**Kick-off: robot vacuum and mop**

Our customer is a consumer brand that sells through online shops and has its products made under contract. It wants a robot that vacuums and damp-mops flats with mostly hard floors in one pass, for buyers who won't pay for a premium machine. Plan for 100,000 a year. Factory cost should stay near 45 US dollars without dock and adapter.

**Use**
- Go under furniture with 85 mm of room, and between chair legs 340 mm apart.
- Weigh no more than 2.5 kg with water in, so anyone can carry it.
- Run for 100 minutes on a charge, at 0.25 m/s or more.
- Fan pressure 1,400 Pa; room for 200 ml of dust and 230 ml of water.
- Clean right up to skirting boards.
- Cross door sills 12 mm high.
- Notice a touch of 3 N on its front half, and never go down stairs.
- Leave no puddle when it stands still.
- The owner empties, fills and frees it of hair without tools.

**Must fit**
- The brand's 19 V, 0.6 A adapter with a 5.5 x 2.1 mm plug; a full charge within 6 hours.
- The brand's dock, whose two contacts are 62 mm apart and touch the underside 52 mm behind the robot's front edge.

**Surroundings and rules**
Indoors, 5 to 40 °C, with dust, hair and spilt water. IEC 60335-2-2 applies. No finger may reach the fan, even with the dust container out.

**Who makes it**
We are a household appliance contractor with our own toolroom, plastics and assembly halls and a test laboratory. Within a day's drive we have suppliers for sheet metal, castings, machined and formed metal parts, powder metal, rubber, textiles, springs, foam, circuit boards, motors and battery packs.

The designer's answer:

### What the brief comes down to

Three cases size the machine.

- **Sill.** At 2.5 kg, with all the weight on two wheels, each carries 12.3 N.
- **Height.** Everything must stack below 85 mm.
- **Energy.** 100 minutes with a 15 W fan and about 6 W for the rest takes 21 W x 1.67 h = 35 Wh.

The cost aim rules out anything that a simpler part can do on hard floors.

### Choices that shape the disc

| Question | Taken | Rejected | Why |
|---|---|---|---|
| Pick-up | Plain suction port, two side brushes | Driven roller | Only 28 mm lies between battery bay and bin, too little for a 40 mm roller; it also adds a motor, a gearbox and a hair trap |
| Finding its way | Gyro chip (not drawn) and wheel encoders | Scanner turret | About 20 mm of turret on a 73 mm body makes 93 mm; it also costs more |
| Water | Dosing pump | Wicks from the tank | Wicks go on wetting the floor when the robot stands |
| Cells | Two by two, 37 x 37 x 70 mm | Four flat, 74 x 70 mm | Only 51 mm lies between caster well and nozzle |

The bin sits in the middle, the wheels beside it, the battery and main board ahead, and the fan behind. The tank wraps round the fan and slides out rearward, so water leaves the robot without passing over the electronics.

The 65 mm wheels set the height. They can rise 1 mm, to 66 mm, under a deck that ends at 68 mm. The lid's underside lies at 70.5 mm, which puts the top at 73 mm. A 75 mm wheel would bring it to 83 mm, almost the whole allowance.

### Getting over a sill

The belly is 10 mm above the floor, so a 12 mm edge meets the front bevel first. This rises at 22° to 18 mm. The caster fork has a skid, and the nozzle and mop plate have sloped noses.

Then the wheel climbs. Its lever to the edge is √(32.5² − 20.5²) = 25.2 mm, which takes 12.3 N x 25.2 mm = 0.31 N m. A 370 motor gives 3.6 mN m. Two stages of 12 to 46 teeth make only 14.7:1, or 0.05 N m. Three make 56:1, or 0.17 N m rated after losses, and 0.4 N m for moments. At 90 rpm the robot runs at 0.31 m/s.

Rubber alone would probably slip, since a static climb needs a friction of 25.2 / 20.5 = 1.2 and a dry sill seldom gives 1. So each tyre has 24 gaps, 4 mm wide and 2 mm deep, straight across its tread. A square edge sinks 4 / (25.2 / 20.5 + 20.5 / 25.2) = 2.0 mm into one, and the next block presses on the sill's top. Gaps of 2.4 mm would take in only 1.2 mm, and staggered ones would keep a straight edge out.

The wheel overhangs its 5 x 9 x 8 mm bush by 12 mm, centre to centre, and the axle's far end runs in the gearbox cover 15.5 mm beyond. From the weight the bush takes 12.3 x 27.5 / 15.5 = 22 N, or 0.55 MPa over 5 x 8 mm, which is light for sintered bronze. The cover takes 10 N, and at 0.4 N m up to 24 N more from the gear's teeth.

Each gearbox swings about its motor's axis, so the motor leads hardly move. The axle drops 17 mm. The spring pulls 13.5 N on a 21.9 mm lever, which gives 5.7 N at the tyre in the driving position and about 4.2 N at full drop. It carries only part of the weight, so the rear settles on the cloth.

### Dirt, air and fingers

The brush centres lie 85 mm to each side and the tufts reach 66 mm, so they sweep 302 mm across a body 298 mm wide. Two gear stages give 21:1 and 0.02 N m from a flat 300 motor.

Air goes through nozzle, bin, filter, duct and fan, and out under the rear. Sponge gaskets seal the joints, so the bin simply drops in. With the bin out, the duct's window is open to the hand. Bars divide it into slots 5.6 mm wide, against a 12 mm test finger.

### Water that has to stop

A diaphragm pump with check valves feeds two 1 mm jets over the cloth. A sprung poppet shuts the tank when it leaves, and a spigot on the chassis opens it again. Two plastic forks click behind studs on the tank.

### Feeling walls and stairs

Two sprung paddles push the bumper out with about 0.7 N each, rising to 0.9 N at 3.5 mm of travel, and break light gates on the main board. Pegs in slanted notches turn a side hit rearward.

Three infrared sensors look down. The front one is 30 mm ahead of the caster's contact, which leaves 0.1 s at 0.3 m/s.

### Materials and processes

At 100,000 a year moulds pay for every plastic piece. That asks for draft, even walls (mostly 2 to 2.5 mm), and snaps that steel can form.

| Pieces | Material | Process |
|---|---|---|
| Chassis, shell, bumper, deck, panel, bin, nozzle, duct, tank, mop plate, filter frame, wheel hubs and wheel gear cases, small covers | ABS | Injection moulded |
| Lid, bumper window, sensor lenses | PC | Injection moulded |
| Gears, wheel gear covers, straps, caster fork, tank catches, bumper paddles, valve poppet, water coupling | Acetal | Injection moulded |
| Brush gear cases, caster roller | PA6 | Injection moulded |
| Brush hubs | PP | Moulded over nylon tufts |
| Motor pinions | Sintered bronze | Pressed, sintered, reamed |
| Axles, bin hinge pins | Steel C10C | Cold headed, zinc plated |
| Tyres, cushion strip; button pad, plug, valve seat | Rubber; silicone | Pressed |
| Gaskets, flap, scraper, cloth | Foam, rubber, microfibre | Die cut |
| Dock contacts | Brass, nickel plated | Stamped |
| Wheel springs; paddle and valve springs | Spring steel; stainless steel | Coiled |
| Circuit boards | FR4 | Etched, parts reflowed |

Motors, fan, pump, battery pack, switches, jack, pleated filter, hose, tee, magnets, hook-and-loop tape, gear pins, bushes and screws are bought. One pinion serves all four geared motors.

### Leads, assembly and service

Every module has its own lead to a keyed plug at the main board's edge. Leads from the rear lie low in moulded forks beside the bin. A silicone hose goes round the fan duct to the far jet.

The chassis takes contacts, sensors, caster, brush drives and wheel modules, then nozzle, water parts, duct, fan and boards. The bin drops in. The finished top is screwed on from below with 12 screws, and bumper, battery, tank and brushes follow.

The owner lifts out the bin, slides out the tank, peels off the cloth, and pulls off brushes and caster roller by hand. The battery is behind two screws. To open the body, the tank and bumper come off first.

### Check against the brief

| Target | Verdict |
|---|---|
| 85 mm high, 340 mm wide | Met: 73.2 mm over the button pad, 302 mm over the brushes |
| 2.5 kg with water | Met by estimate: 2.0 + 0.23 kg; to be weighed |
| 100 minutes | 36 Wh / 21 W = 103 minutes; to be tested, with little reserve for ageing cells: the pack needs more capacity, or the fan less power |
| 0.25 m/s | Met: 0.31 m/s |
| 1,400 Pa | Met by the fan's rating; pressure at the floor to be tested |
| 200 ml dust | Met: 115 x 40 x 50 mm = 230 ml |
| 230 ml water | Met: 6,000 mm² x 45 mm = 270 ml, less about 20 for recesses |
| Skirting boards | Sweeping met along a wall: the tufts reach 151 mm to the side, the body 149. Missed in a room's corner, where about 30 mm stays unswept, and for the mop, which ends 26 mm short of the wall. Before release the brand must accept both gaps, or a layout must be worked out whose brushes reach into the corner and whose mop reaches the wall; the model still has both gaps |
| 12 mm sill | Torque suffices, and the tread blocks hook over a square edge; on a rounded one they may still slip, so a softer tread, or a slanting run on which one wheel pushes while the other climbs, has to be worked out. The tyres must cross 12 mm sills of both kinds in a test before release; they may run louder |
| 3 N touch | 1.4 to 1.8 N plus friction from the front; friction and side hits to be tested |
| Stairs, no puddle | To be tested; nothing looks down at the rear, so the robot may back only over floor that it has just crossed. A full tank stands 50 mm above the jets; the pump's check valves must stay shut against these 0.5 kPa, or a stop valve must be added |
| Care without tools | Met for bin, tank, cloth, brushes and caster roller; the drive wheels stay on, so hair there has to be picked out of a 1.5 mm gap, too narrow for fingers. That is missed until the wheels pull off too, or the gap is widened |
| Adapter and dock | Jack and contacts fit; 2.5 Ah / 0.53 A = 4.7 h plus the tail, to be tested |
| Fingers, IEC 60335-2-2 | Slots are narrow enough; to be tested |
| 5 to 40 °C, spilt water | Not shown: water through the lid's front seam can reach the main board by an unsealed lap, which needs a gasket, and the wheel-drop switches through the hinge openings, which need shields below them; the pack's charging at 40 °C is to be tested |
| 45 dollars | Not costed, for which suppliers' quotes are needed; the plain port, gyro, brushed motors and shared pinion serve it |

I accept some weak spots. The mop plate is rigid, so the cloth follows uneven floors poorly. Without a roller, carpets come less clean. The front panel may start to yield at about 18 N on the open lid's edge, an estimate still to be tested. This one stays open: the seats of the lid's arms need ribs before release. The gear cases may creep about 0.6 mm under their springs, which costs 0.6 x 0.41 = 0.25 N of 13.5 N.

design.py (build123d, millimetres) builds the pieces and their assembly, and ends with product, the parts list, where each made piece names the folder of its shop programs. Its other words: bodies: what moves as one, the first standing still; joins: how the copies of a body hold; joints: a tree, each at 0 in the pose drawn; stops: copies that meet at the end of a range; couples: gears, screws, belts and cables; followers: pushed along until they touch; rolls: how it runs on the floor; springs: their two ends; cables: drawn only; order: each copy with the way it comes from, and how far; show: about six seconds of the product at work; along: threaded on before the wire is fixed; bends: pressed aside as the other moves; limbs: a latch, tab or flap that bends as part of its piece; yearly: how many are made in a year; spec: the ratings, loads, sizes and flows of such a product; drives: what moves each axis; tools: tool points with their payload. Part 1 of 4:

FILE: design.py
"""Slim robot vacuum and mop: two sprung drive wheels, two side brushes, central dust bin, rear water tank."""

from math import acos, asin, cos, degrees, hypot, pi, radians, sin, sqrt, tan

from build123d import *


# Moulding
WALL = 2.5  # shells
RIB = 2  # inner walls and small housings
DRAFT = 0.6
SHUT_OFF = 3  # draft where steel shuts on steel
GAP = 0.25  # between mouldings that move on each other

# Tapping screws: thread, length, head diameter, head height, pilot hole, clearance hole, boss
SCREW = dict(d=2.6, length=8, head=4.9, high=2.16, pilot=2.1, clear=3, boss=5.4)
SMALL_SCREW = dict(d=2.2, length=6.5, head=4.2, high=1.83, pilot=1.8, clear=2.6, boss=4.6)
SWITCH_SCREW = dict(d=2, length=10, head=3.8, high=1.66, pilot=1.6, boss=4.6)
FLANGE_D, FLANGE_T = 8, 0.6  # washer head of the flange screw
SUNK_D, SUNK_LAND = 5.2, 0.2  # head of the countersunk screw
BRUSH_MOTOR_SCREW = dict(d=2, pitch=0.4, length=4, head=4, high=1.6, clear=2.3)  # face of a 300 motor
WHEEL_MOTOR_SCREW = dict(d=3, pitch=0.5, length=4, head=5.6, high=2.4, clear=3.3)  # face of a 370 motor
MOTOR_SCREW_OFF = 8.5  # from the motor's axis

# Body; the front is -y, the robot's left is +x
HEIGHT = 73
BODY_R = 149  # at the seam; the cushion strip makes up the 300
SIDE_LEAN = 3.5
SEAM_Z = 27  # top shell on chassis
BELLY_Z = 10
FLOOR_Z = BELLY_Z + WALL
BELLY_R = 116  # where the bevel starts
BEVEL = 22
STEP_R = 137  # the front bevel ends in a step and a flange
FLANGE_Z = (23.5, 25.7)
BUMPER_GAP = 4  # each side of the centre line
BUMPER_TRAVEL, BUMPER_SWAY = 3.5, 2  # rearward, and to either side

# Top
TOP_R = 134.8  # lid and front panel
TOP_Z = HEIGHT - WALL
RIM_Z, RIM_ROUND = 72.8, 4
SHELF_R, SHELF_Z = 140, 68.3  # the bumper lies on this shelf
RING_R, DECK_R, DECK_Y = 132, 131.6, -62  # the step, and the deck that it takes
LEDGE_R, LEDGE_Z = 127.5, 64
DECK_Z = LEDGE_Z + RIB
SEAM_Y, SEAM_GAP = -59, 1.3  # between lid and front panel
PAD_Y, PAD_W, PAD_L, PAD_FLANGE_Z = -97, 18, 36, 69.3
BUTTON_YS = (PAD_Y + 9, PAD_Y - 9)
HINGE_X, HINGE_Y, HINGE_Z = 90, -71, 67.6
HINGE_PIN, HINGE_W, HINGE_REACH, NECK_T, LID_OPEN = 3, 20, 13.5, 4, 100
MAGNET_Y, MAGNET_D, MAGNET_T = 113, 6, 2
PANEL_SCREWS = [(s * x, y) for x, y in ((106, -65), (71.5, -65), (66, -102)) for s in (1, -1)] + [(0, -123)]
TOWER_D, TOWER_BORE, TOWER_Z, DECK_TOWER_Z = 9.4, 5.8, 50, 57
CUP_D, CUP_H, RIM_TAB_ANGLES = 5.8, 2.5, (7, 32)  # cups on the towers and tabs on the rim locate the top
SHELL_SCREW_R, SHELL_SCREW_ANGLES = 131, (3.5, 30.5, -31.5, -80)
DECK_SCREWS = [(71, 2), (47, 102), (-71, 2), (-47, 102)]

# Bumper
BUMPER_Z, BUMPER_TOP_R = 23.3, 138.6
WINDOW_Z, WINDOW_H, WINDOW_END_Y, WINDOW_T, WINDOW_SEAT = 48, 13, -19.5, 1.7, 1.5
STRIP_Z, STRIP_H, STRIP_R, STRIP_SEAT = 31, 3.6, 150, 0.7
RETAINER_T, RETAINER_SCREW_R, RETAINER_ANGLES = 1.9, 143.8, (-24, -68, -112, -156)
GUIDE_X, GUIDE_Y, GUIDE_W, GUIDE_L, GUIDE_ROUND = 140, -22, 2.6, 6, 0.8  # pegs of the retainer
PADDLE_X, PADDLE_Y, PADDLE_Z, PADDLE_H, PADDLE_POST = 14, -124, 60.7, 5, 5
PADDLE_TIP_X, PADDLE_TIP_R, FLAG_X, GATE_Y, ROD_X = 60, 2.5, 42, -110, 28
PADDLE_SPRING = dict(wire=0.45, outer=5, active_coils=7, free_length=16, fitted_length=12)

# Tank bay, tank and mop
BAY_Y, BAY_X = 66, 96  # front wall of the bay; beyond BAY_X it slants back at 45 degrees
BULGE_X, BULGE_Y, BULGE_R, BULGE_STEP_Z, RAIL_W, RAIL_Y = 58, 132, 30, 30, 4, 97
BULGE_PANEL_X, BULGE_PANEL_Z, SILL_X, SILL_L, SILL_Z = 28, 55, 18, 2, 20.5  # on the bulge's rear; the tank lies on the sill
TANK_GAP, TANK_Z, TANK_SEAM_Z, TANK_TOP_Z, TANK_WALL = 0.6, FLOOR_Z + 0.2, 25, 62, 2
WELD_LIP, WELD_RIDGE_W, WELD_RIDGE_H, WELD_SINK = 1, 0.6, 0.32, 0.3  # energy director, and how far the top sinks on it
GRIP_X, GRIP_Y, GRIP_Z, GRIP_LIP_Z = 20, 138.6, 38, 45  # finger recess in the tank's rear
TANK_TICKS = [(32.5, 14), (41, 8), (50, 14)]  # height and length: 100, 150 and 200 ml
PLUG_X, PLUG_Y, PLUG_W, PLUG_L, FILL_W, FILL_L = -78, 92, 23, 42, 14, 30
VALVE_X, VALVE_Z, VALVE_D, SPIGOT_D, COUPLING_D = 71, 19.5, 6, 3, 5
SEAT_L, POPPET_LIFT, POPPET_D, POPPET_T, STEM_D, STEM_L, STEM_GUIDES = 4.5, 1.9, 5.4, 1.5, 2, 19, (9, 15)
POPPET_Y, POPPET_SPARE = BAY_Y + TANK_GAP + SEAT_L + POPPET_LIFT, 1.5
POPPET_SPRING = dict(wire=0.3, outer=4, active_coils=7, free_length=13, fitted_length=STEM_GUIDES[0] - POPPET_T)
CATCH_X, CATCH_Y, CATCH_T, CATCH_BITE, PRONG_W, STUD_Y, STUD_W = 80, 56, 1.6, 0.7, 2.8, 80, 7
TANK_PAD = 1.6  # pads that lie under the top shell's ledge
CLOTH_T, MOP_T, MOP_RIM_Z, MOP_R, MOP_Y, MOP_X = 3, 2.2, 6.3, 144, 50, 112
MOP_POST_X, MOP_POST_Y, MOP_POST_D, MOP_POST_H, MOP_SLIT_W, MOP_SLIT_H = 95, 88, 11, 8, 2, 3
SKI_X, SKI_Y, SKI_Z = 72, 39, 9  # the plate's nose rides over sills
DRIP_X, DRIP_Y, JET_D, JET_TOP_Z, DRIP_HOLE = 51, 77, 1, 17, 8  # a jet to each side
TAPE_X, TAPE_Y, TAPE_L, TAPE_W, TAPE_T = 45, 100, 60, 25, 0.5
STRIP_TAPE_Y, STRIP_TAPE_L, STRIP_TAPE_W = 60, 186, 16  # holds the cloth's leading edge
PUMP_Y, PUMP_L, PUMP_W, PORT_RISE, PORT_L = 19.5, 28, 12, 8, 5
HOSE_D, HOSE_BORE, HOSE_BEND = 4.5, 2.5, 6  # silicone hose 2.5 x 4.5
HOSE_Z, HOSE_Y, HOSE_X, HOSE_FORK_Y, TEE_ARM, TEE_BODY = VALVE_Z + PORT_RISE, (59.5, 91.5, 118), 28, 102, 8, 5  # round the duct to the far jet

# Drive wheels
WHEEL_X, AXLE_Y, WHEEL_D, WHEEL_W, RIM_D, TREADS, TREAD_GAP, TREAD_H = 90, 12, 65, 18, 57, 24, 4, 2
AXLE_Z = WHEEL_D / 2
MODULE, PINION_TEETH, WHEEL_TEETH, SHIFT = 0.6, 12, 46, 0.3  # three like stages
STAGE = MODULE * (PINION_TEETH + WHEEL_TEETH) / 2
ARM = 3 * STAGE
PIVOT_Z, DROP, RISE = 38, 20, 1.2  # the wheels can rise a little, so the rear settles on the cloth
ARM_SLOPE = degrees(asin((PIVOT_Z - AXLE_Z) / ARM))
PIVOT_Y = AXLE_Y - ARM * cos(radians(ARM_SLOPE))
CASE_X, CASE_R, CASE_H = 100.5, 17, 16.2  # the gearbox's own z runs outward from CASE_X
GEAR_Z, GEAR_STEP, GEAR_W, GEAR_L, OUTPUT_W = 2.8, 4.4, 3.5, 8.5, 4.3
PIN_D, PIN_L, PIN_Z, PIN_SEAT, GEAR_BORE = 2, 18, -1, 1.97, 2.2
PINION_L, PINION_GRIP, PINION_BORE, PINION_LEAD = 4.6, 2.6, 1.97, 2.05  # pressed on with the shaft's bare tail on an anvil
OUTPUT_Z = CASE_H - 0.5 - OUTPUT_W
AXLE_KNURLS = [(-17, -5), (OUTPUT_Z, OUTPUT_Z + 3.3)]  # under the hub and under the gear
HUB_SEAT_D, HUB_BORE, HUB_Z, HUB_WAIST = 4.55, 4.5, -3.7, -1  # the knurled seat passes through the bush
LUGS, LUG_H, LUG_W, LUG_SWEEP = 6, 1, 3, 20  # key the tyre to the rim
AXLE_D, AXLE_ENDS, COLLAR_D, COLLAR_T, AXLE_PRESS = 5, (-18, 18), 7.5, 1.2, 0.1
JOURNAL_D, SHOULDER_D, AXLE_TIP_D = 4.96, 5.7, 4.8  # ground for the bush; the gear finds its mesh on the tip, and is pressed to the shoulder
BUSH_D, BUSH_L, BUSH_Z, BUSH_SEAT, BUSH_LIP = 9, 8, -2.5, 6.3, 0.9  # sintered bush 5 x 9 x 8
SLEEVE_R, SLEEVE_L, TRUNNION_D, LUG = 14.5, 28.5, 8, 22
CASE_SCREWS = [(-11, 0), (0, LUG), (ARM + 13, 13), (ARM + 13, -13)]
STOP_RIB_R, STOP_RIB_T = 23, 3.2
WELL_X, WELL_Y, WELL_OUT_X = 79.8, (-27, 47), 121.3
SADDLES = [(76, 2 * SLEEVE_R + 0.1, 20), (124.1, TRUNNION_D, 9.3)]  # x, journal, screws from the axis
STRAP_W, STRAP_T = 5.6, 2.5
SPRING_X, SPRING_Z, HORN_Y = 110, 59.9, 44
WHEEL_SPRING = dict(wire=0.8, outer=7, active_coils=43, free_length=46)
MOTOR_D, MOTOR_L, MOTOR_BOSS, SHAFT_D, SHAFT_L = 24.4, 30.8, 6.4, 2, 8  # 370 motor
DROP_SWITCH_X, DROP_SWITCH_Y, DROP_SWITCH_Z, SWITCH_PITCH = 86, -55.1, 16, 6.5

# Side brushes
BRUSH_AT_R, BRUSH_ANGLE, BRUSH_R, BRUSH_Z, HUB_R, TUFTS = 116.5, -43, 66, 7.3, 11, 3
ARM_D, ARM_END, ARM_DIP, TUFT_D, TUFT_ROOT, HUB_DOME = 5, 23, 12, 2.6, 14, 2.4
FIRST_TEETH = (PINION_TEETH, 44)  # the same pinion as on the wheel motors
BRUSH_MODULE, BRUSH_SHIFT, SECOND_TEETH = 0.5, 0.35, (10, 58)
BRUSH_STAGE = BRUSH_MODULE * sum(SECOND_TEETH) / 2
BOX_Z, BOX_R, BOX_H, BRUSH_MOTOR_L, BRUSH_MOTOR_BOSS = 26, 17.3, 10.2, 12.3, 6  # 300 motor
BOX_FEET = [(-20.8, 0), (2 * BRUSH_STAGE + 20.8, 0)]
BOX_SCREWS = [(BRUSH_STAGE, 18.5), (BRUSH_STAGE, -18.5)]
SPINDLE_D, SPINDLE_Z, SQUARE, BARB_Z, BARB, PRONG_FREE, RECESS_D = 11, 14, 5.2, 24, 0.5, 10.5, 24.5

# Caster
CASTER_Y, CASTER_WELL_D, CASTER_ROOF_Z, CASTER_STEM, CASTER_TOP_Z = -105, 34, 25, 6, 35
ROLLER_D, ROLLER_W, TRAIL, FORK_Z = 20, 13, 5, 22
SKID = [(-12, 12.5), (0, 2.5)]  # the fork's leading edge lifts the roller onto a sill
CHEEK_T, FINGER_Y, FINGER_BARB = 3.6, (1.4, 3.2), 0.4  # a sprung finger in each cheek keeps the roller's pin in its slot
KNURLED_L, KNURL_L, PIN_HEAD_D, PIN_HEAD_T = 20, 3, 3.2, 0.8

# Air way
BIN_W, BIN_L, BIN_Y, BIN_CORNER, BIN_Z, BIN_TOP_Z, BIN_DRAFT = 121, 73, 20.5, 9, FLOOR_Z + 0.5, 64, 2
BIN_FLANGE, BIN_LID_Z, LATCH_W, LATCH_Z, LATCH_T = 2, 65.4, 30, 52.6, 1.2
BEAD_W, BEAD_H, BIN_CHAMFER, BIN_RAMP_X = 1.2, 0.6, 1.2, 45  # the lid's gasket lies on this bead
POCKET_X, POCKET_Y, BIN_LEDGE = 82.5, (8.5, 36), 3.5  # two fingers reach under the bin's ledges
BIN_HINGE_Y, KNUCKLE_R, KNUCKLE_X, EAR_X, BIN_OPEN = 62.8, 2.5, (26, 32.7), (33, 37), 276
GUIDE_TOP_Z = 55
INLET, OUTLET = (56, 14, 37), (34, 12, 25)  # width, height and middle of the bin's windows
GASKET_T, GASKET_W, GASKET_GAP, LID_GASKET_T, FLAP_T = 3, 4, 2, 2, 0.5
FILTER_Y, FILTER_T, GRILLE_T, FOAM_T, FILTER_SEAL_T = 27, 13, 1.5, 3, 3
KEY_X, KEY_W, KEY_H = 50.3, 2, 2.5  # this rib passes only the narrow one of the four guides
NOZZLE_X, NOZZLE_Y, NOZZLE_TOP_Z, NOZZLE_SCREW = 37, -35, 49.5, (43, -28)
NOZZLE_LIP, NOSE_L, NOSE_T = 5, 2.5, 0.8  # the flange; its bevelled nose is let into the belly and rides over sills
SCRAPER_L, SCRAPER_T, SCRAPER_Z = 92, 1.5, 0.6
FAN_Y, FAN_R, FAN_Z, FAN_H, FAN_CAN_D, FAN_CAN_H, FAN_INLET = 95, 33.5, 37.7, 14, 54, 9, 26
FAN_SCREWS = [(s * x, FAN_Y + y) for s in (1, -1) for x, y in ((38.5, 15), (30.6, -25.7))]
DUCT_X, DUCT_Y = 21, FAN_Y + 16.5
GUARD_SLOTS, GUARD_BAR, PARTITION_X, PARTITION_Y, PARTITION_Z = 5, 1.5, 47.5, 59.7, 58  # keep fingers from the fan while the bin is out
VENTS, VENT_X, VENT_PITCH, VENT_W, VENT_Y = 7, 6.5, 4.5, 2.4, (114.5, 127.5)
SLOT_XS, SLOT_Y, SLOT_L, SLOT_W, DIMPLE_AT, DIMPLE_D = (90, 93.5, 97), 55.5, 5, 1.6, (72, 38), 12  # in the belly, by each wheel

# Electrics
PACK_L, PACK_W, BATTERY_Y, BATTERY_BAY = 70, 37, -66, (82, 39.5)  # four 18650 cells, two by two
BATTERY_ROOF_Z, BATTERY_SCREW_X = 50.5, 47
PACK_SOCKET_Y, PACK_SOCKET_T, PACK_SOCKET_Z = -11, 5.2, (-8.5, 7.5)  # on the pack's end, with its mouth toward the cover
BOARD_T, BOARD_Z, BOARD_X, BOARD_Y, BOARD_CUT = 1.6, 55, 58, (-116, -46), 10
BOARD_SCREWS = [(sx * 38.3, y) for sx in (1, -1) for y in (-55, -77)]
BOARD_PROPS = [(13, -101), (-13, -101)]
BUTTON_H = 8.5
CLIFF_AT = [(129, -12, -90), (0, -129.5, 0), (-129, -12, -90)]  # x, y and turn of each sensor
LENS_X, LENS_L, LENS_W, LENS_H, LENS_Z, CLIFF_Z, CLIFF_SCREW = 4.7, 7.4, 8.8, 8.3, 21.5, 30, 12.5  # a lens to each side of a black wall
LENS_WALL, LENS_WEDGE = 1, 20  # the wedge bends each beam by 12 degrees, so that the two meet on the floor
EYE_Z, EYE_L, EYE_W, EYE_SCREW, FRONT_EYE_Y = 44, 26, 18, 9.3, -117
CONTACT_X, CONTACT_Y, CONTACT_L, CONTACT_W, CONTACT_T, TAB_W = 31, -98, 18, 12, 0.4, 4
PLATE_ANGLE, PLATE_R, PLATE_L, PLATE_H, NOTCH_L, NOTCH_H = 160, 141.5, 42, 18, 36, 15
ROCKER_AT, JACK_AT, PLATE_HOLES_Z = -7.5, 9.5, 7.5
PLATE_TONGUE, PLATE_POST = 2.4, 7  # the plate stands in slots, against two posts
LANE_X, LANE_Y, LANE_TURN_X, LANE_ZS, LANE_W, CLIFF_LANE = 64.3, (54, -19, -39.5), 44, (29, 32, 35), 2.8, (110, -61.5, 47)  # leads lie low, in forks
PLUG_Z, CLIFF_PLUG_X, MOTOR_TAG, WIRE_BEND = BOARD_Z + BOARD_T + 2, -11.2, 8, 3.3
SOCKETS = {  # on the main board's edge: x, y and the way that the mouth faces
    "left wheel": (49.5, BOARD_Y[1], 90), "right wheel": (-49.5, BOARD_Y[1], 90), "pump": (29.6, BOARD_Y[1], 90), "fan": (-27, BOARD_Y[1], 90),
    "switch": (-15, BOARD_Y[1], 90), "jack": (-6.8, BOARD_Y[1], 90), "battery": (BOARD_X, -60.3, 0), "dock": (-BOARD_X, -60.3, 180),
    "left eye": (BOARD_X, -70.5, 0), "right eye": (-BOARD_X, -70.5, 180), "left cliff": (BOARD_X, -79.5, 0), "right cliff": (-BOARD_X, -79.5, 180),
    "left drop": (BOARD_X, -87.1, 0), "right drop": (-BOARD_X, -87.1, 180), "left brush": (52, -98, -45), "right brush": (-52, -98, -135),
    "front eye": (4, BOARD_Y[0], -90), "front cliff": (-4.8, BOARD_Y[0], -90)}

BASE = (Align.CENTER, Align.CENTER, Align.MIN)
HANG = (Align.CENTER, Align.CENTER, Align.MAX)
CUT = Mode.SUBTRACT


def slope(angle):
    return tan(radians(angle))


def polar(r, angle):
    return r * cos(radians(angle)), r * sin(radians(angle))


def side_r(z):
    """Radius of the outer wall at height z."""
    return BODY_R - (z - SEAM_Z) * slope(SIDE_LEAN)


def bevel_z(r):
    """Height of the underside at radius r."""
    return BELLY_Z + max(r - BELLY_R, 0) * slope(BEVEL)


def bin_wall(side, z):
    """y of the bin's front (-1) or rear (1) face at height z."""
    return BIN_Y + side * (BIN_L / 2 - (BIN_TOP_Z - z) * slope(BIN_DRAFT))


SHELL_SCREWS = [polar(SHELL_SCREW_R, b) for a in SHELL_SCREW_ANGLES for b in (a, 180 - a)]
TOWERS = [(*at, TOWER_Z) for at in SHELL_SCREWS] + [(*at, DECK_TOWER_Z) for at in DECK_SCREWS]
RETAINER_SCREWS = [polar(RETAINER_SCREW_R, a) for a in RETAINER_ANGLES]
SIDES = (1, -1)  # left, right
ARM_PLACES = [Pos(s * CASE_X, PIVOT_Y, PIVOT_Z) * Rot(-ARM_SLOPE, 0, 0) * Location(Plane((0, 0, 0), (0, 1, 0), (s, 0, 0))) for s in SIDES]
BOX_PLACES = [Pos(*polar(BRUSH_AT_R, a), BOX_Z) * Rot(0, 0, a - 90 * s) for s, a in zip(SIDES, (BRUSH_ANGLE, 180 - BRUSH_ANGLE))]
EYE_PLACES = [Pos(*polar(BRUSH_AT_R, a), EYE_Z) * Rot(0, 0, a + 90) for a in (BRUSH_ANGLE, 180 - BRUSH_ANGLE)] + [Pos(0, FRONT_EYE_Y, EYE_Z)]
CLIFF_PLACES = [Pos(x, y, 0) * Rot(0, 0, turn) for x, y, turn in CLIFF_AT]
LENS_PLACES = [p * Rot(0, 0, turn) * Pos(LENS_X, 0, 0) for p in CLIFF_PLACES for turn in (0, 180)]
PLATE_PLACE = Rot(0, 0, PLATE_ANGLE) * Location(Plane((PLATE_R, 0, SEAM_Z), (0, 1, 0), (1, 0, 0)))
SPRING_FROM = (PIVOT_Y + LUG * sin(radians(ARM_SLOPE)) + SMALL_SCREW["boss"] / 2 + 0.07)
SPRING_L = round(HORN_Y - SPRING_FROM, 1)
ROD_SEAT_Y = PADDLE_Y + 1.5
NOZZLE_REAR = bin_wall(-1, BELLY_Z) - GASKET_GAP
LATCH_Y = BIN_Y - BIN_L / 2 - BIN_FLANGE - 0.2


def at(place, x=0, y=0, z=0):
    """A point of a placed piece, in the product."""
    return [round(v, 3) for v in (place * Pos(x, y, z)).position]


# ---------------------------------------------------------------- features that many pieces share

def outline(*corners):
    """A face through (x, y) or (x, y, corner radius)."""
    with BuildSketch() as sketch:
        Polygon(*[c[:2] for c in corners], align=None)
        for x, y, r in (c for c in corners if len(c) == 3 and c[2]):
            fillet(sketch.vertices().sort_by_distance((x, y, 0))[0], r)
    return sketch.face()


def rectangle(x0, x1, y0, y1, r=0):
    return outline((x0, y0, r), (x1, y0, r), (x1, y1, r), (x0, y1, r))


def oval(x, y, length, width, turn=0):
    with BuildSketch() as sketch:
        with Locations((x, y)):
            SlotOverall(length, width, rotation=turn)
    return sketch.face()


def grown(face, by):
    return Face(face.outer_wire().offset_2d(by, kind=Kind.INTERSECTION))


def prism(face, z0, z1, draft=DRAFT):
    """The face at z0, drawn to z1 and narrowing by the draft; a negative draft widens it."""
    if draft < 0:
        return prism(grown(face, abs(z1 - z0) * slope(-draft)), z1, z0, -draft)
    face = face if face.normal_at().Z > 0 else -face
    up = (0, 0, abs(z1 - z0))
    solid = Solid.extrude_taper(face, up, draft) if draft else Solid.extrude(face, up)
    return Pos(0, 0, z0) * (solid if z1 > z0 else solid.mirror(Plane.XY))


def block(x0, x1, y0, y1, z0, z1, draft=DRAFT, r=0):
    return prism(rectangle(x0, x1, y0, y1, r), z0, z1, draft)


def peg(x, y, d, z0, z1, draft=DRAFT):
    """A round of diameter d at z0 that narrows toward z1; a negative draft widens it."""
    plane, h = Plane((x, y, z0), (1, 0, 0), (0, 0, z1 - z0)), abs(z1 - z0)
    return Solid.make_cone(d / 2, d / 2 - h * slope(draft), h, plane) if draft else Solid.make_cylinder(d / 2, h, plane)


def boss(x, y, screw, tip, root):
    return peg(x, y, screw["boss"], tip, root, -DRAFT)


def pilot(x, y, screw, mouth, floor):
    return peg(x, y, screw["pilot"], mouth, floor)


def through(x, y, screw, z0, z1):
    return peg(x, y, screw["clear"], z0, z1, 0)


def countersink(x, y, face):
    """For the countersunk screw, from below."""
    return Pos(x, y, face) * turned([(0, -1), (SUNK_D / 2 + 0.1, -1), (SUNK_D / 2 + 0.1, SUNK_LAND - 0.1), (SCREW["clear"] / 2, SUNK_LAND + (SUNK_D - SCREW["clear"]) / 2), (SCREW["clear"] / 2, RIB), (0, RIB)])


def lead_in(x, y, d, mouth, depth):
    """A chamfer of 30 degrees at the mouth of a hole."""
    return peg(x, y, d + 2 * abs(depth) * slope(30), mouth, mouth + 1.2 * depth, 30)


def turned(corners, start=0, sweep=360):
    """A section of (r, z) corners, turned about z."""
    return Rot(0, 0, start) * Solid.revolve(Plane.XZ * outline(*corners), sweep, Axis.Z)


def ahead(y):
    """All that lies in front of y."""
    return block(-300, 300, -300, y, -100, 200, 0)


def both(*solids):
    """Features of the left side, with those of the right."""
    return [*solids, *(s.mirror(Plane.YZ) for s in solids)]


def along_x(solid):
    """Stands a feature drawn in (y, z, x) into the product's axes."""
    return Plane.YZ * solid


def along_y(solid):
    """Stands a feature drawn in (x, z, -y) into the product's axes."""
    return Plane.XZ * solid


def teeth(module, count, shift, turn=0):
    """Involute outline, 20 degrees; a pinion's tips are shortened. At turn 0 a tooth lies on +x, at 0.5 a gap."""
    pitch_r, pressure = module * count / 2, radians(20)
    base, root = pitch_r * cos(pressure), pitch_r - module * (1.25 - shift)
    tip, start = pitch_r + module * (shift + (0.85 if shift > 0 else 1)), max(base, root)
    involute = lambda a: tan(a) - a
    half = lambda r: degrees((pi / 2 + 2 * shift * tan(pressure) - 0.1) / count + involute(pressure) - involute(acos(base / max(r, base))))
    edges = []
    for k in range(count):
        mid = (k + turn) * 360 / count
        flanks = [[polar(r, mid + way * half(r)) for r in (start, (start + tip) / 2, tip)] for way in (-1, 1)]
        edges += [Edge.make_three_point_arc(*f) for f in flanks] + [Edge.make_line(flanks[0][2], flanks[1][2])]
        if root < base:
            edges += [Edge.make_line(polar(root, mid + way * half(root)), f[0]) for way, f in zip((-1, 1), flanks)]
        edges.append(Edge.make_line(polar(root, mid + half(root)), polar(root, mid + 360 / count - half(root))))
    return Face(Wire(edges))


def bay_outline(inset):
    """What lies ahead of the tank bay's wall, moved forward by inset."""
    x, y, far = BULGE_X - inset, BAY_Y - inset, 90
    slant = BAY_X + inset * slope(22.5)
    half = [(x, BULGE_Y - inset, BULGE_R - inset), (x, y), (slant, y), (slant + far, y + far), (slant + far, -200)]
    return outline(*half[::-1], *[(-c[0], *c[1:]) for c in half])


def bay_band(outer, inner, x0, x1):
    """The strip of the bay's wall between two insets, from x0 to x1."""
    with BuildSketch() as band:
        add(bay_outline(outer))
        add(bay_outline(inner), mode=CUT)
        add(rectangle(x0, x1, 0, 200), mode=Mode.INTERSECT)
    return band.face()


# ---------------------------------------------------------------- chassis

def chassis_room(rise):
    """All above the chassis's underside, lifted by rise."""
    wide, low, under = BODY_R + 60, BELLY_Z + rise, FLANGE_Z[0] + 0.8 * rise
    rim = BELLY_R + (under - low) / slope(BEVEL)
    step = STEP_R - 0.9 * rise
    with BuildPart() as rear:
        add(turned([(0, low), (BELLY_R, low), (rim, under), (wide + 60, under), (wide + 60, 120), (0, 120)]))
        add(ahead(BUMPER_GAP + 1), mode=CUT)
    with BuildPart() as room:
        add(turned([(0, low), (BELLY_R, low), (step, bevel_z(step) + rise), (step + 0.25, under), (wide + 60, under), (wide + 60, 120), (0, 120)]))
        add(ahead(BUMPER_GAP + 1), mode=Mode.INTERSECT)
        add(rear.part)
    return room.part


def battery_bay(grow, top):
    length, width = BATTERY_BAY
    return block(-length / 2 - grow, length / 2 + grow, BATTERY_Y - width / 2 - grow, BATTERY_Y + width / 2 + grow, BELLY_Z - 0.5, top, 1, 3 + grow)


def caster_well(grow, top):
    return peg(0, CASTER_Y, CASTER_WELL_D + 2 * grow, BELLY_Z - 0.5, top, 1)


def battery_lead_way():
    x = BATTERY_BAY[0] / 2
    return block(x - 5, x + 5, BATTERY_Y - 4, BATTERY_Y + 4, BATTERY_ROOF_Z - 9, BATTERY_ROOF_Z + RIB + 1, -SHUT_OFF)


def battery_ear_seats(grow):
    return both(block(BATTERY_BAY[0] / 2 - 2, BATTERY_SCREW_X + 4.5 + grow, BATTERY_Y - 5.3 - grow, BATTERY_Y + 5.3 + grow, BELLY_Z - 0.5, BELLY_Z + RIB + grow, 1))


def coupling_hole():
    return along_y(peg(VALVE_X, VALVE_Z, COUPLING_D, -BAY_Y + 4, -BAY_Y - 1, 0))


def nozzle_nose(grow):
    x, y = NOZZLE_SCREW[0] + NOZZLE_LIP + grow, NOZZLE_Y - NOZZLE_LIP
    return block(-x, x, y - grow, y + NOSE_L + grow, BELLY_Z, BELLY_Z + NOSE_T + grow, 0)


def well_walls():
    """The wall round the left wheel, its gearbox and its motor."""
    x, (front, rear), out, t = WELL_X, WELL_Y, WELL_OUT_X, 2.3
    motor_x, gear_y, first = 57, rear - 12, PIVOT_Y - 13
    return outline((motor_x, first), (motor_x, front + 3, 3), (x, front + 3), (x, rear), (CASE_X + 1, rear), (CASE_X + 1, gear_y), (out, gear_y), (out, first),
                   (out + t, first), (out + t, gear_y + t, 2), (CASE_X + 1 + t, gear_y + t), (CASE_X + 1 + t, rear + t, 2), (x - t, rear + t, 2), (x - t, front + 3 + t),
                   (motor_x - t, front + 3 + t, 3 + t), (motor_x - t, first))


def arm_stops():
    """The stop rib under the motor lies against the rear block with the wheel up, and against the front one with it dropped."""
    up = PIVOT_Y + STOP_RIB_T / 2 + STOP_RIB_R * sin(radians(RISE)) - 0.05
    down = PIVOT_Y - STOP_RIB_T / 2 * cos(radians(DROP)) - STOP_RIB_R * sin(radians(DROP)) + 0.08
    return [block(x, CASE_X - 1, y, y + 3.5, FLOOR_Z - 1, PIVOT_Z - STOP_RIB_R + 5) for x, y in ((WELL_X - 3, up), (CASE_X - 6, down - 3.5))]


def duct_outline(grow):
    front = bin_wall(1, FLOOR_Z) + GASKET_GAP + RIB - grow
    x, rear, r = DUCT_X + grow, DUCT_Y + grow, 16 + grow
    return outline((-x, front), (x, front), (x, rear, r), (-x, rear, r))


def lens_outline(inset=0):
    """Its outer corners are round, so a lens goes in one way only."""
    x, y, r = LENS_L / 2 - inset, LENS_W / 2 - inset, 3 - inset
    return outline((-x, -y), (x, -y, r), (x, y, r), (-x, y))


def fork(x, y, turn, slot, seat, top):
    """A slotted rib that holds leads or a hose; at turn 0 they run along y."""
    return Pos(x, y, 0) * Rot(0, 0, turn) * (block(-slot / 2 - 2.2, slot / 2 + 2.2, -1.2, 1.2, BELLY_Z + 1, top) - block(-slot / 2, slot / 2, -3, 3, seat, top + 1, -DRAFT))


def bin_ramp(way):
    """Leads the bin's front (-1) or rear (1) face into its seat."""
    y, low, top = bin_wall(way, FLOOR_Z), BELLY_Z + 1, FLOOR_Z + 12
    side = outline(*[(y + way * off, z) for off, z in ((0.25, low), (0.45, FLOOR_Z + 4), (3.2, top), (4.4, top), (4.6, low))])
    return along_x(prism(side, 0, BIN_W, 0)) & block(BIN_RAMP_X - 1.2, BIN_RAMP_X + 1.2, y - 10, y + 10, low, top)


def plate_seat(side):
    """One end of the switch plate's seat: a post behind it, a rib with a slot under it and a stop beside it."""
    y, end, low = side * (PLATE_L / 2 - 2), side * (PLATE_L / 2 + 1.2), BELLY_Z + 1
    slot = block(PLATE_R - 0.05, PLATE_R + RIB + 0.15, y - 3, y + 3, SEAM_Z - PLATE_TONGUE, SEAM_Z + 1, 0)
    return [Rot(0, 0, PLATE_ANGLE) * s for s in (block(PLATE_R - PLATE_POST, PLATE_R + 0.1, y - 1.3, y + 1.3, low, SEAM_Z + PLATE_H - 2), block(PLATE_R - 1, PLATE_R + 5, y - 1, y + 1, low, SEAM_Z) - slot,
                                                 block(PLATE_R - 2, PLATE_R + RIB, end - 1.2, end + 1.2, low, SEAM_Z + 3))]


def make_chassis():
    low, rim_z = BELLY_Z + 1, bevel_z(BODY_R - 1)
    top_z = lambda r: bevel_z(r) + WALL / cos(radians(BEVEL))
    dish = [(0, FLOOR_Z), (0, BELLY_Z), (BELLY_R, BELLY_Z)]
    brushes = [at(p)[:2] for p in BOX_PLACES]
    feet = [at(p, *foot)[:2] for p in BOX_PLACES for foot in BOX_FEET]
    straps = [(s * x, PIVOT_Y + way * off) for s in SIDES for x, _, off in SADDLES for way in (1, -1)]
    cliffs = [at(p, CLIFF_SCREW)[:2] for p in CLIFF_PLACES]
    eyes = [at(EYE_PLACES[2], s * EYE_SCREW)[:2] for s in SIDES]
    pump_ear = (VALVE_X, PUMP_Y - 4)
    large = [(*p, BOX_Z) for p in feet] + [(*p, PIVOT_Z) for p in straps] + [(*p, FAN_Z) for p in FAN_SCREWS] + [(*pump_ear, VALVE_Z - 1)]
    with BuildPart() as front:  # bevel, step and the flange that the bumper grips
        step = STEP_R - WALL
        add(turned([*dish, (STEP_R - 0.2, bevel_z(STEP_R - 0.2)), (STEP_R, FLANGE_Z[0]), (BODY_R, FLANGE_Z[0]), (BODY_R, FLANGE_Z[1]), (step + 0.2, FLANGE_Z[1]), (step, top_z(step)), (BELLY_R - 0.5, FLOOR_Z)]))
        for s in SIDES:
            add(peg(s * BUMPER_SWAY, BUMPER_TRAVEL, 2 * (side_r(FLANGE_Z[1]) - WALL - 0.6), 0, SEAM_Z, 0), mode=Mode.INTERSECT)
        add(ahead(BUMPER_GAP + WALL), mode=Mode.INTERSECT)
        add([block(x - 2.9 - BUMPER_SWAY, x + 2.9 + BUMPER_SWAY, y - 25, y + 2.6 + BUMPER_TRAVEL, FLANGE_Z[0] - 0.5, SEAM_Z, 0) for x, y in RETAINER_SCREWS], mode=CUT)
        flank, first, last = GUIDE_X - GUIDE_W / 2, GUIDE_Y - GUIDE_L / 2, GUIDE_Y + GUIDE_L / 2
        notch = outline((flank + 0.3, first), (BODY_R, first), (BODY_R, last + BUMPER_TRAVEL), (flank - BUMPER_SWAY, last + BUMPER_TRAVEL), (flank - BUMPER_SWAY, first + BUMPER_SWAY + 0.3))
        add(both(prism(notch, FLANGE_Z[0] - 0.5, SEAM_Z, 0)), mode=CUT)  # its slanted flank turns a hit from the side rearward, and centres the bumper as it returns
    with BuildPart() as rear:  # bevel and the rim that the top shell stands on
        inner = BODY_R - WALL
        add(turned([*dish, (BODY_R - 1, rim_z), (BODY_R, rim_z + 1.2), (BODY_R, SEAM_Z), (inner, SEAM_Z), (inner - 0.1, top_z(inner)), (BELLY_R - 0.5, FLOOR_Z)]))
        add(turned([(step, top_z(step) - 1), (inner + 1, top_z(inner) - 1), (inner + 1, FLANGE_Z[1]), (step + 1, FLANGE_Z[1])]) & ahead(BUMPER_GAP + WALL))  # closes the step
        add(ahead(BUMPER_GAP), mode=CUT)
        with BuildSketch() as plan:
            add(bay_outline(0.3))
            add(rectangle(-BULGE_X - RAIL_W, BULGE_X + RAIL_W, 0, RAIL_Y, 2))  # the rails that the tank slides on
        extrude(plan.sketch, SEAM_Z + 1, mode=Mode.INTERSECT)
        add(prism(bay_outline(-RAIL_W - 1), FLOOR_Z, SEAM_Z, 0) - prism(bay_outline(0.3), FLOOR_Z, SEAM_Z, 0), mode=CUT)
    with BuildPart() as chassis:
        # walls of the tank bay and the fan bulge
        add(prism(bay_band(0, 3, -BAY_X - 28, BAY_X + 28), low, SEAM_Z))
        add(prism(bay_band(0, 3, -BAY_X + 1.5, BAY_X - 1.5), low, BULGE_STEP_Z))
        add(prism(bay_band(0.6, 2.8, -BAY_X + 1.6, BAY_X - 1.6), BULGE_STEP_Z, DECK_Z))
        add([block(-BULGE_PANEL_X, BULGE_PANEL_X, BULGE_Y - RIB, BULGE_Y, low, BULGE_PANEL_Z), block(-SILL_X, SILL_X, BULGE_Y - 1, BULGE_Y + SILL_L, low, SILL_Z)])
        add(turned([(0, 0), (BODY_R - 0.5, 0), (BODY_R - 0.5, LEDGE_Z), (LEDGE_R - 0.3, LEDGE_Z), (LEDGE_R - 0.3, HEIGHT), (0, HEIGHT)]), mode=Mode.INTERSECT)  # the shell's ledge lies on the bulge
        # wheel wells, saddles, stops and spring horns
        add(both(prism(well_walls(), low, PIVOT_Z), block(WELL_X - 5.6, WELL_X - 1.8, PIVOT_Y - SADDLES[0][2], PIVOT_Y + SADDLES[0][2], low, PIVOT_Z),
                 block(WELL_OUT_X + 0.2, WELL_OUT_X + 4, PIVOT_Y - SADDLES[1][2], PIVOT_Y + SADDLES[1][2], low, PIVOT_Z),
                 block(WELL_X - 4, WELL_OUT_X, PIVOT_Y - 23, PIVOT_Y - 21, low, FLANGE_Z[0]), *arm_stops(),
                 block(SPRING_X - 1.8, SPRING_X + 1.8, HORN_Y - 0.55, HORN_Y + 14, low, SPRING_Z - 5), block(SPRING_X - 1.3, SPRING_X + 1.3, HORN_Y - 0.1, HORN_Y + 4.6, SPRING_Z - 5, DECK_Z - 0.5),
                 *[boss(DROP_SWITCH_X + way * SWITCH_PITCH / 2, DROP_SWITCH_Y, SWITCH_SCREW, DROP_SWITCH_Z, low) for way in (1, -1)],
                 peg(DROP_SWITCH_X - SWITCH_PITCH / 2, DROP_SWITCH_Y, 1.9, DROP_SWITCH_Z, DROP_SWITCH_Z + 3, 0)))
        # screw towers and bosses
        add([peg(x, y, TOWER_D, z + CUP_H, low, -DRAFT) for x, y, z in TOWERS] + [boss(x, y, SCREW, z, low) for x, y, z in large])
        add([boss(s * NOZZLE_SCREW[0], NOZZLE_SCREW[1], SCREW, BELLY_Z + 8.5, low) for s in SIDES] + [boss(s * CATCH_X, CATCH_Y, SMALL_SCREW, BELLY_Z + 7.5, low) for s in SIDES])
        add(both(*[Rot(0, 0, a) * tab for a in RIM_TAB_ANGLES for tab in (block(inner - 2.4, inner + 1, -3, 3, low, SEAM_Z), block(inner - 2.1, inner - 0.15, -2.7, 2.7, SEAM_Z, SEAM_Z + 3, 8))]))
        # battery bay, caster well, brush recesses and cliff sensor pockets
        add([battery_bay(RIB, BATTERY_ROOF_Z + RIB), caster_well(RIB, CASTER_ROOF_Z + RIB), *battery_ear_seats(RIB)])
        add([boss(s * BATTERY_SCREW_X, BATTERY_Y, SCREW, BELLY_Z + 12.5, low) for s in SIDES] + [boss(x, y, SCREW, BOARD_Z, BATTERY_ROOF_Z + 1) for x, y in BOARD_SCREWS])
        add([peg(x, y, 3, BOARD_Z, CASTER_ROOF_Z + 1, -1) for x, y in BOARD_PROPS] + [boss(x, y, SMALL_SCREW, EYE_Z, CASTER_ROOF_Z + 1) for x, y in eyes])
        add([peg(0, CASTER_Y, CASTER_STEM + 4.3, CASTER_TOP_Z - 0.2, CASTER_ROOF_Z + 1, -DRAFT)] + [peg(x, y, RECESS_D + 2 * RIB, BOX_Z, low, -DRAFT) for x, y in brushes])
        add([p * block(-LENS_X - LENS_L / 2 - 1.5, LENS_X + LENS_L / 2 + 1.5, -LENS_W / 2 - 1.5, LENS_W / 2 + 1.5, CLIFF_Z, low, -DRAFT) for p in CLIFF_PLACES])
        add([boss(x, y, SMALL_SCREW, CLIFF_Z, low) for x, y in cliffs] + [p * block(LENS_X + LENS_L / 2 + 1, CLIFF_SCREW, -2, 2, CLIFF_Z, low, -DRAFT) for p in CLIFF_PLACES])
        # guides of the bin, partition, seats of the duct and the pump, spigots of the jets
        side = BIN_W / 2 - (BIN_TOP_Z - FLOOR_Z) * slope(BIN_DRAFT) + 0.5
        guide = outline((side, low), (side + 3.3, low), (side + 2.8, GUIDE_TOP_Z), (side + (GUIDE_TOP_Z - low) * slope(BIN_DRAFT), GUIDE_TOP_Z))
        add(both(along_y(prism(guide, -BIN_Y - 27, 27 - BIN_Y, 0)) & block(0, 80, BIN_Y - 26, BIN_Y + 26, low, HEIGHT), block(side - 14, side - 12.5, BIN_Y - 28, BIN_Y + 28, low, BIN_Z, 0),
                 bin_ramp(1), bin_ramp(-1), block(DUCT_X + RIB + 0.5, PARTITION_X, PARTITION_Y - 1.5, PARTITION_Y + 1.5, low, PARTITION_Z)))
        add(prism(duct_outline(-0.05), low, FLOOR_Z + 3, BIN_DRAFT) - prism(duct_outline(-1.9), low, FLOOR_Z + 3, 0))  # the duct is glued over this rib
        add([block(VALVE_X - 4, VALVE_X + 4, PUMP_Y + PUMP_L - 8, PUMP_Y + PUMP_L - 6, low, VALVE_Z - 4, 0), *both(peg(DRIP_X, DRIP_Y, SPIGOT_D, JET_TOP_Z, low, -DRAFT))])
        add(block(VALVE_X - 3, VALVE_X + 3, BAY_Y - 6.6, BAY_Y - 4.6, low, VALVE_Z - 4.3))  # the coupling's ear turns in behind this
        add(plate_seat(1) + plate_seat(-1))
        # forks for the hose and the leads
        lane, (x, y, z) = (LANE_W, LANE_ZS[0] - 1.4, LANE_ZS[-1] + 4), CLIFF_LANE
        add(both(fork(HOSE_X, HOSE_FORK_Y, 0, HOSE_D, HOSE_Z - HOSE_D / 2, HOSE_Z + 4), fork(x, y, 90, 2.2, z - 1.2, z + 4),
                 fork(LANE_X, LANE_Y[1] + 9, 0, *lane), fork(LANE_TURN_X + 9, LANE_Y[1], 90, *lane), fork(LANE_TURN_X - 8, LANE_Y[2], 90, *lane)))
        add([fork(-WHEEL_X + 6, LANE_Y[0], 90, *lane), fork(-LANE_X, LANE_Y[0] - 12, 0, *lane)])
        add(chassis_room(WALL / 2), mode=Mode.INTERSECT)
        add([front.part, rear.part])
        # hollows that open downward
        add([battery_bay(0, BATTERY_ROOF_Z), caster_well(0, CASTER_ROOF_Z), *battery_ear_seats(0), *[peg(x, y, TOWER_BORE, z - WALL, BELLY_Z - 1, -DRAFT) for x, y, z in TOWERS]], mode=CUT)
        add(peg(0, CASTER_Y, CASTER_STEM + 4.3, FORK_Z + RIB, CASTER_ROOF_Z + 1, 0))  # thrust ring of the caster
        add([boss(x, y, SCREW, BATTERY_ROOF_Z - 5.5, BATTERY_ROOF_Z + 1) for x, y in BOARD_SCREWS])  # these also stop the pack's ends
        # openings in the floor
        wheel_slot = outline((WELL_X - 0.1, WELL_Y[0], 1), (CASE_X - 0.2, WELL_Y[0]), (CASE_X - 0.2, PIVOT_Y + 2), (WELL_OUT_X - 0.4, PIVOT_Y + 2), (WELL_OUT_X - 0.4, WELL_Y[1] - 12.4), (CASE_X + 0.6, WELL_Y[1] - 12.4),
                             (CASE_X + 0.6, WELL_Y[1] - 0.4), (WELL_X + 0.4, WELL_Y[1] - 0.4), (WELL_X + 0.4, WELL_Y[0] + 2))
        add(both(prism(wheel_slot, BELLY_Z - 1, BELLY_Z + 9, 0), *[prism(oval(VENT_X + k * VENT_PITCH, sum(VENT_Y) / 2, VENT_Y[1] - VENT_Y[0], VENT_W, 90), BELLY_Z - 1, top_z(BULGE_Y) + 1, 0) for k in range(VENTS)],
                 *[prism(oval(x, SLOT_Y, SLOT_L, SLOT_W, 90), BELLY_Z - 1, FLOOR_Z + 1, 0) for x in SLOT_XS], peg(*DIMPLE_AT, DIMPLE_D, BELLY_Z, BELLY_Z + 0.7, 30),
                 peg(DRIP_X, DRIP_Y, JET_D, BELLY_Z - 1, JET_TOP_Z + 1, 0), Pos(DRIP_X, DRIP_Y, BELLY_Z) * turned([(1.1, 0), (4, 0), (3, 1.2), (1.8, 1.2)]),  # a groove leaves a drip nose round each jet
                 *[block(CONTACT_X + way * CONTACT_L / 2 - 0.7, CONTACT_X + way * CONTACT_L / 2 + 0.7, CONTACT_Y - TAB_W / 2 - 0.15, CONTACT_Y + TAB_W / 2 + 0.15, BELLY_Z - 1, FLOOR_Z + 0.1, 0) for way in (1, -1)]), mode=CUT)
        add([block(-NOZZLE_X - 0.2, NOZZLE_X + 0.2, NOZZLE_Y - 0.2, NOZZLE_REAR + SCRAPER_T + 0.05, BELLY_Z - 1, FLOOR_Z + 1, 0), nozzle_nose(0.2), battery_lead_way(), coupling_hole(), *[peg(x, y, CUP_D, z, z + CUP_H, -12) for x, y, z in TOWERS],
             peg(0, CASTER_Y, CASTER_STEM + GAP, CASTER_TOP_Z, FORK_Z, -DRAFT), *[peg(x, y, RECESS_D, BOX_Z - RIB, BELLY_Z - 1, -DRAFT) for x, y in brushes], *[peg(x, y, SPINDLE_D + 4.2, BOX_Z - 3, BOX_Z + 1, 0) for x, y in brushes]], mode=CUT)
        add([p * s for p in LENS_PLACES for s in (prism(lens_outline(), LENS_Z, CLIFF_Z + 1, -DRAFT), block(0.4 - LENS_L / 2, LENS_L / 2 - 1.3, 1.3 - LENS_W / 2, LENS_W / 2 - 1.3, LENS_Z + 0.1, BELLY_Z, -DRAFT))], mode=CUT)
        add(both(*[along_x(peg(PIVOT_Y, PIVOT_Z, d + GAP, x - 3.5, x + 3.5, 0)) for x, d, _ in SADDLES]), mode=CUT)
        # screw holes
        add([through(x, y, SCREW, z - 3, z) for x, y, z in TOWERS] + [pilot(x, y, SCREW, z, max(z - 22, bevel_z(hypot(x, y)) + RIB)) for x, y, z in large] + [pilot(x, y, SCREW, BOARD_Z, BATTERY_ROOF_Z - 4) for x, y in BOARD_SCREWS]
            + [pilot(x, y, SMALL_SCREW, CLIFF_Z, CLIFF_Z - 10) for x, y in cliffs] + [pilot(x, y, SMALL_SCREW, EYE_Z, CASTER_ROOF_Z + RIB) for x, y in eyes]
            + both(pilot(DROP_SWITCH_X + SWITCH_PITCH / 2, DROP_SWITCH_Y, SWITCH_SCREW, DROP_SWITCH_Z, BELLY_Z + 1.2))
            + both(pilot(*NOZZLE_SCREW, SCREW, BELLY_Z, BELLY_Z + 7), pilot(BATTERY_SCREW_X, BATTERY_Y, SCREW, BELLY_Z, BELLY_Z + 11), pilot(CATCH_X, CATCH_Y, SMALL_SCREW, BELLY_Z, BELLY_Z + 6), peg(CATCH_X, CATCH_Y + 5, 2.2, BELLY_Z - 1, BELLY_Z + 1.5, 0)), mode=CUT)
    return chassis.part

# ---------------------------------------------------------------- top

def leaning(y):
    """All in front of a plane that stands at y on the seam and leans back."""
    return along_x(prism(outline((-300, 0), (y - SEAM_Z * slope(1), 0), (y + (100 - SEAM_Z) * slope(1), 100), (-300, 100)), -300, 300, 0))


def inner_skirt_r(z):
    return SHELF_R + (SHELF_Z - z) * slope(SHUT_OFF)


def shell_room(top):
    """What the top shell's rear half encloses, to the middle of its walls."""
    mid = lambda z: side_r(z) - WALL / 2
    return turned([(0, 0), (mid(0), 0), (mid(69), 69), (mid(69) - 2.4, RIM_Z - 1.2), (TOP_R + 2.3, RIM_Z - 1.2), (TOP_R + 2.3, SHELF_Z + 1), (RING_R + 1, SHELF_Z + 1), (RING_R + 1, top), (0, top)])


def bay_opening():
    return block(-200, 200, BAY_Y + 10, 260, SEAM_Z - 2, LEDGE_Z, 0) - prism(bay_outline(0), HEIGHT, SEAM_Z - 3)


def switch_notch():
    return Rot(0, 0, PLATE_ANGLE) * block(PLATE_R - 2, BODY_R + 6, -NOTCH_L / 2, NOTCH_L / 2, SEAM_Z + NOTCH_H, SEAM_Z - 1, -1)


def make_top_shell():
    rim, inside = TOP_R + 1, lambda z: side_r(z) - WALL
    with BuildPart() as rear:  # rim and skirt behind the bumper
        with BuildSketch(Plane.XZ):
            add(outline((rim, SHELF_Z), (rim + 2.3, SHELF_Z), (rim + 2.3, TOP_Z - 0.2), (inside(TOP_Z), TOP_Z - 0.2, 1.5), (inside(SEAM_Z), SEAM_Z), (BODY_R, SEAM_Z), (side_r(RIM_Z), RIM_Z, RIM_ROUND), (rim, RIM_Z, 0.8)))
        revolve(axis=Axis.Z)
        add(turned([(rim + 1, SHELF_Z), (inner_skirt_r(SHELF_Z) - 1, SHELF_Z), (inner_skirt_r(SEAM_Z) - 1, SEAM_Z), (BODY_R - 1, SEAM_Z), (side_r(69) - 1, 69), (SHELF_R + 2, RIM_Z - 1), (rim + 1, RIM_Z - 1)]) & leaning(BUMPER_GAP + RIB))
        add(leaning(BUMPER_GAP), mode=CUT)
    with BuildPart() as front:  # the bumper's shelf, and the skirts behind its ends
        add(turned([(inner_skirt_r(SHELF_Z + 1) - RIB, SHELF_Z + 1), (SHELF_R - 1, SHELF_Z + 1), (SHELF_R, SHELF_Z), (inner_skirt_r(SEAM_Z), SEAM_Z), (inner_skirt_r(SEAM_Z) - RIB, SEAM_Z)]))
        add(block(-200, 200, -13, 20, TOP_Z, SEAM_Z - 1, 1), mode=Mode.INTERSECT)
        add(turned([(rim - 1, SHELF_Z), (SHELF_R, SHELF_Z), (SHELF_R, TOP_Z), (rim - 1, TOP_Z)]))
        add(leaning(BUMPER_GAP + RIB), mode=Mode.INTERSECT)
    seat = ROD_SEAT_Y + PADDLE_SPRING["fitted_length"]
    with BuildPart() as shell:
        add(both(prism(bay_band(0, 3, BAY_X - 1, BAY_X + 30), HEIGHT, SEAM_Z)))  # slanted ends of the tank bay
        add(shell_room(DECK_Z), mode=Mode.INTERSECT)
        add(turned([(LEDGE_R, LEDGE_Z), (RING_R + RIB, LEDGE_Z), (RING_R + RIB + 0.1, SHELF_Z), (rim + 1, SHELF_Z), (rim + 1, TOP_Z), (RING_R, TOP_Z), (RING_R - 0.1, DECK_Z), (LEDGE_R, DECK_Z)]))
        add([rear.part, front.part])
        add([bay_opening(), switch_notch()], mode=CUT)
        with BuildSketch(Plane.XY.offset(LEDGE_Z)):  # front deck
            Circle(RING_R - 1)
            add(rectangle(-200, 200, SEAM_Y - 1, 200), mode=CUT)
        extrude(amount=RIB)
        add([boss(x, y, SCREW, TOWER_Z, LEDGE_Z + 1) for x, y in SHELL_SCREWS] + [prism(oval(0, PAD_Y, PAD_L + 6, PAD_W + 6, 90), DECK_Z, PAD_FLANGE_Z)])
        add([peg(x, y, 3.6, BOARD_Z + BOARD_T + SCREW["high"] + 0.1, LEDGE_Z + 1, -DRAFT) for x, y in BOARD_SCREWS if y < BATTERY_Y])  # a load on the panel comes down on the board's screws
        add(both(block(HINGE_X - HINGE_REACH - 0.1, HINGE_X + HINGE_REACH + 0.1, HINGE_Y - 3.8, HINGE_Y + 3.5, DECK_Z, TOP_Z - 0.1), peg(PADDLE_X, PADDLE_Y, PADDLE_POST, PADDLE_Z - PADDLE_H / 2 - 0.2, LEDGE_Z, -DRAFT),
                 boss(PADDLE_X, PADDLE_Y, SCREW, SHELF_Z, DECK_Z), block(ROD_X - 4.5, ROD_X + 4.5, seat - 0.03, seat + RIB, LEDGE_Z, PADDLE_Z - 3),
                 *[block(x - 0.8, x + 0.8, seat - 3, seat + 1, LEDGE_Z, PADDLE_Z - 2.9) for x in (ROD_X - 3.6, ROD_X + 3.6)]))
        cheek = HINGE_X - HINGE_REACH
        add(both(block(cheek - 16, HINGE_X + HINGE_REACH + 4, HINGE_Y - 6.4, HINGE_Y - 3.7, DECK_Z, TOP_Z - 0.1),
                 block(cheek - 2.4, cheek + 0.3, HINGE_Y - 24, DECK_Y - 0.2, DECK_Z, TOP_Z - 0.1)))  # ribs of the hinge saddles; their ends key the deck
        add(both(block(HINGE_X - HINGE_W / 2 - GAP, HINGE_X + HINGE_W / 2 + GAP, HINGE_Y - 4, SEAM_Y + 1, LEDGE_Z - 1, TOP_Z + 1, -DRAFT),
                 along_x(prism(oval(HINGE_Y, HINGE_Z + 3, HINGE_PIN + GAP + 6, HINGE_PIN + GAP, 90), HINGE_X - HINGE_REACH - 0.5, HINGE_X + HINGE_REACH + 0.5, 0)), pilot(PADDLE_X, PADDLE_Y, SCREW, PADDLE_Z - 3, DECK_Z + 1)), mode=CUT)
        add([prism(oval(0, PAD_Y, PAD_L + 2, PAD_W + 2, 90), LEDGE_Z - 1, TOP_Z, -DRAFT)] + [pilot(x, y, SCREW, TOWER_Z, LEDGE_Z - 1) for x, y in SHELL_SCREWS]
            + [through(x, y, SMALL_SCREW, LEDGE_Z, DECK_Z) for x, y in PANEL_SCREWS], mode=CUT)
    return shell.part


def make_deck():
    x, half = BIN_W / 2 + BIN_FLANGE + 0.6, BIN_L / 2 + BIN_FLANGE + 0.6
    with BuildPart() as deck:
        with BuildSketch(Plane.XY.offset(DECK_Z)):
            Circle(DECK_R)
            add(rectangle(-200, 200, -200, DECK_Y), mode=CUT)
            add(rectangle(-x, x, BIN_Y - half, BIN_Y + half, BIN_CORNER + 2), mode=CUT)  # the bin lifts out here
            add(rectangle(-LATCH_W / 2 - 1, LATCH_W / 2 + 1, BIN_Y - half - RIB, BIN_Y, 1), mode=CUT)
            add(rectangle(-EAR_X[1] - 2, EAR_X[1] + 2, BIN_Y, BIN_HINGE_Y + KNUCKLE_R + 0.8, 1), mode=CUT)
            add(rectangle(-POCKET_X, POCKET_X, *POCKET_Y, 6), mode=CUT)  # room for two fingers
            with Locations((HINGE_X, SEAM_Y), (-HINGE_X, SEAM_Y)):
                Rectangle(HINGE_W + 1.5, 2 * (SEAM_GAP + NECK_T + 0.7), mode=CUT)
        extrude(amount=RIB)
        add([boss(x, y, SCREW, DECK_TOWER_Z, DECK_Z + 1) for x, y in DECK_SCREWS] + [peg(0, MAGNET_Y, MAGNET_D + 3, DECK_Z + 1, DECK_Z - 1.2, 0)])
        add([pilot(x, y, SCREW, DECK_TOWER_Z, DECK_Z + 0.4) for x, y in DECK_SCREWS] + [peg(0, MAGNET_Y, MAGNET_D + 0.1, DECK_Z + RIB, DECK_Z + RIB - MAGNET_T, 0)], mode=CUT)
        add(both(along_x(peg(AXLE_Y, AXLE_Z + 1, WHEEL_D + 0.8, WHEEL_X - WHEEL_W / 2 - 1, WHEEL_X + WHEEL_W / 2 + 1, 0))), mode=CUT)  # room for the tyres to rise
    return deck.part


def neck_taper(x, grow=0):
    return block(x - HINGE_W / 2 - grow, x + HINGE_W / 2 + grow, HINGE_Y - 10, SEAM_Y + 12, TOP_Z + 1, HINGE_Z - 20, SHUT_OFF)


def neck_arm():
    """The rear face of a gooseneck's straight arm, from the pin to the knee, as (y, z) from the hinge."""
    inner, root = SEAM_Y + SEAM_GAP - HINGE_Y, HINGE_PIN / 2 + 0.05
    return (root, 0), (root + 0.2, -sqrt(inner**2 - (root + 0.2) ** 2))


def make_lid():
    edge, (root, knee) = SEAM_Y + SEAM_GAP, neck_arm()
    inner, top, back = edge - HINGE_Y, TOP_Z + 1 - HINGE_Z, root[0] - NECK_T - 0.2
    outer = inner + NECK_T
    with BuildPart() as neck:
        with BuildSketch(Plane.YZ) as profile:
            with BuildLine():
                heel = (back + 0.2, -sqrt(outer**2 - (back + 0.2) ** 2))
                Polyline((inner, 0), (inner, top), (outer, top), (outer, 0))
                RadiusArc((outer, 0), heel, outer)
                Line(heel, (back, 0))
                RadiusArc((back, 0), root, (root[0] - back) / 2)
                Line(root, knee)
                RadiusArc(knee, (inner, 0), -inner)
            make_face()
            fillet(profile.vertices().sort_by_distance((*knee, 0))[0], 0.7)
        extrude(amount=HINGE_W, both=True)
    with BuildPart() as lid:
        with BuildSketch(Plane.XY.offset(TOP_Z)):
            Circle(TOP_R)
            add(rectangle(-200, 200, -200, edge), mode=CUT)
            add(oval(0, TOP_R - 0.5, 44, 13), mode=CUT)  # finger notch
        extrude(amount=WALL)
        chamfer(lid.faces().sort_by(Axis.Z)[-1].edges(), 0.4)
        add(both((Pos(HINGE_X, HINGE_Y, HINGE_Z) * neck.part) & neck_taper(HINGE_X)))
        add(both(along_x(peg(HINGE_Y, HINGE_Z, HINGE_PIN, HINGE_X - HINGE_REACH, HINGE_X + HINGE_REACH, 0))))
        add(peg(0, MAGNET_Y, MAGNET_D + 2.6, TOP_Z, TOP_Z - MAGNET_T - 0.2, 0))
        add(peg(0, MAGNET_Y, MAGNET_D + 0.1, TOP_Z - 0.2, TOP_Z - 3, 0), mode=CUT)
    return lid.part
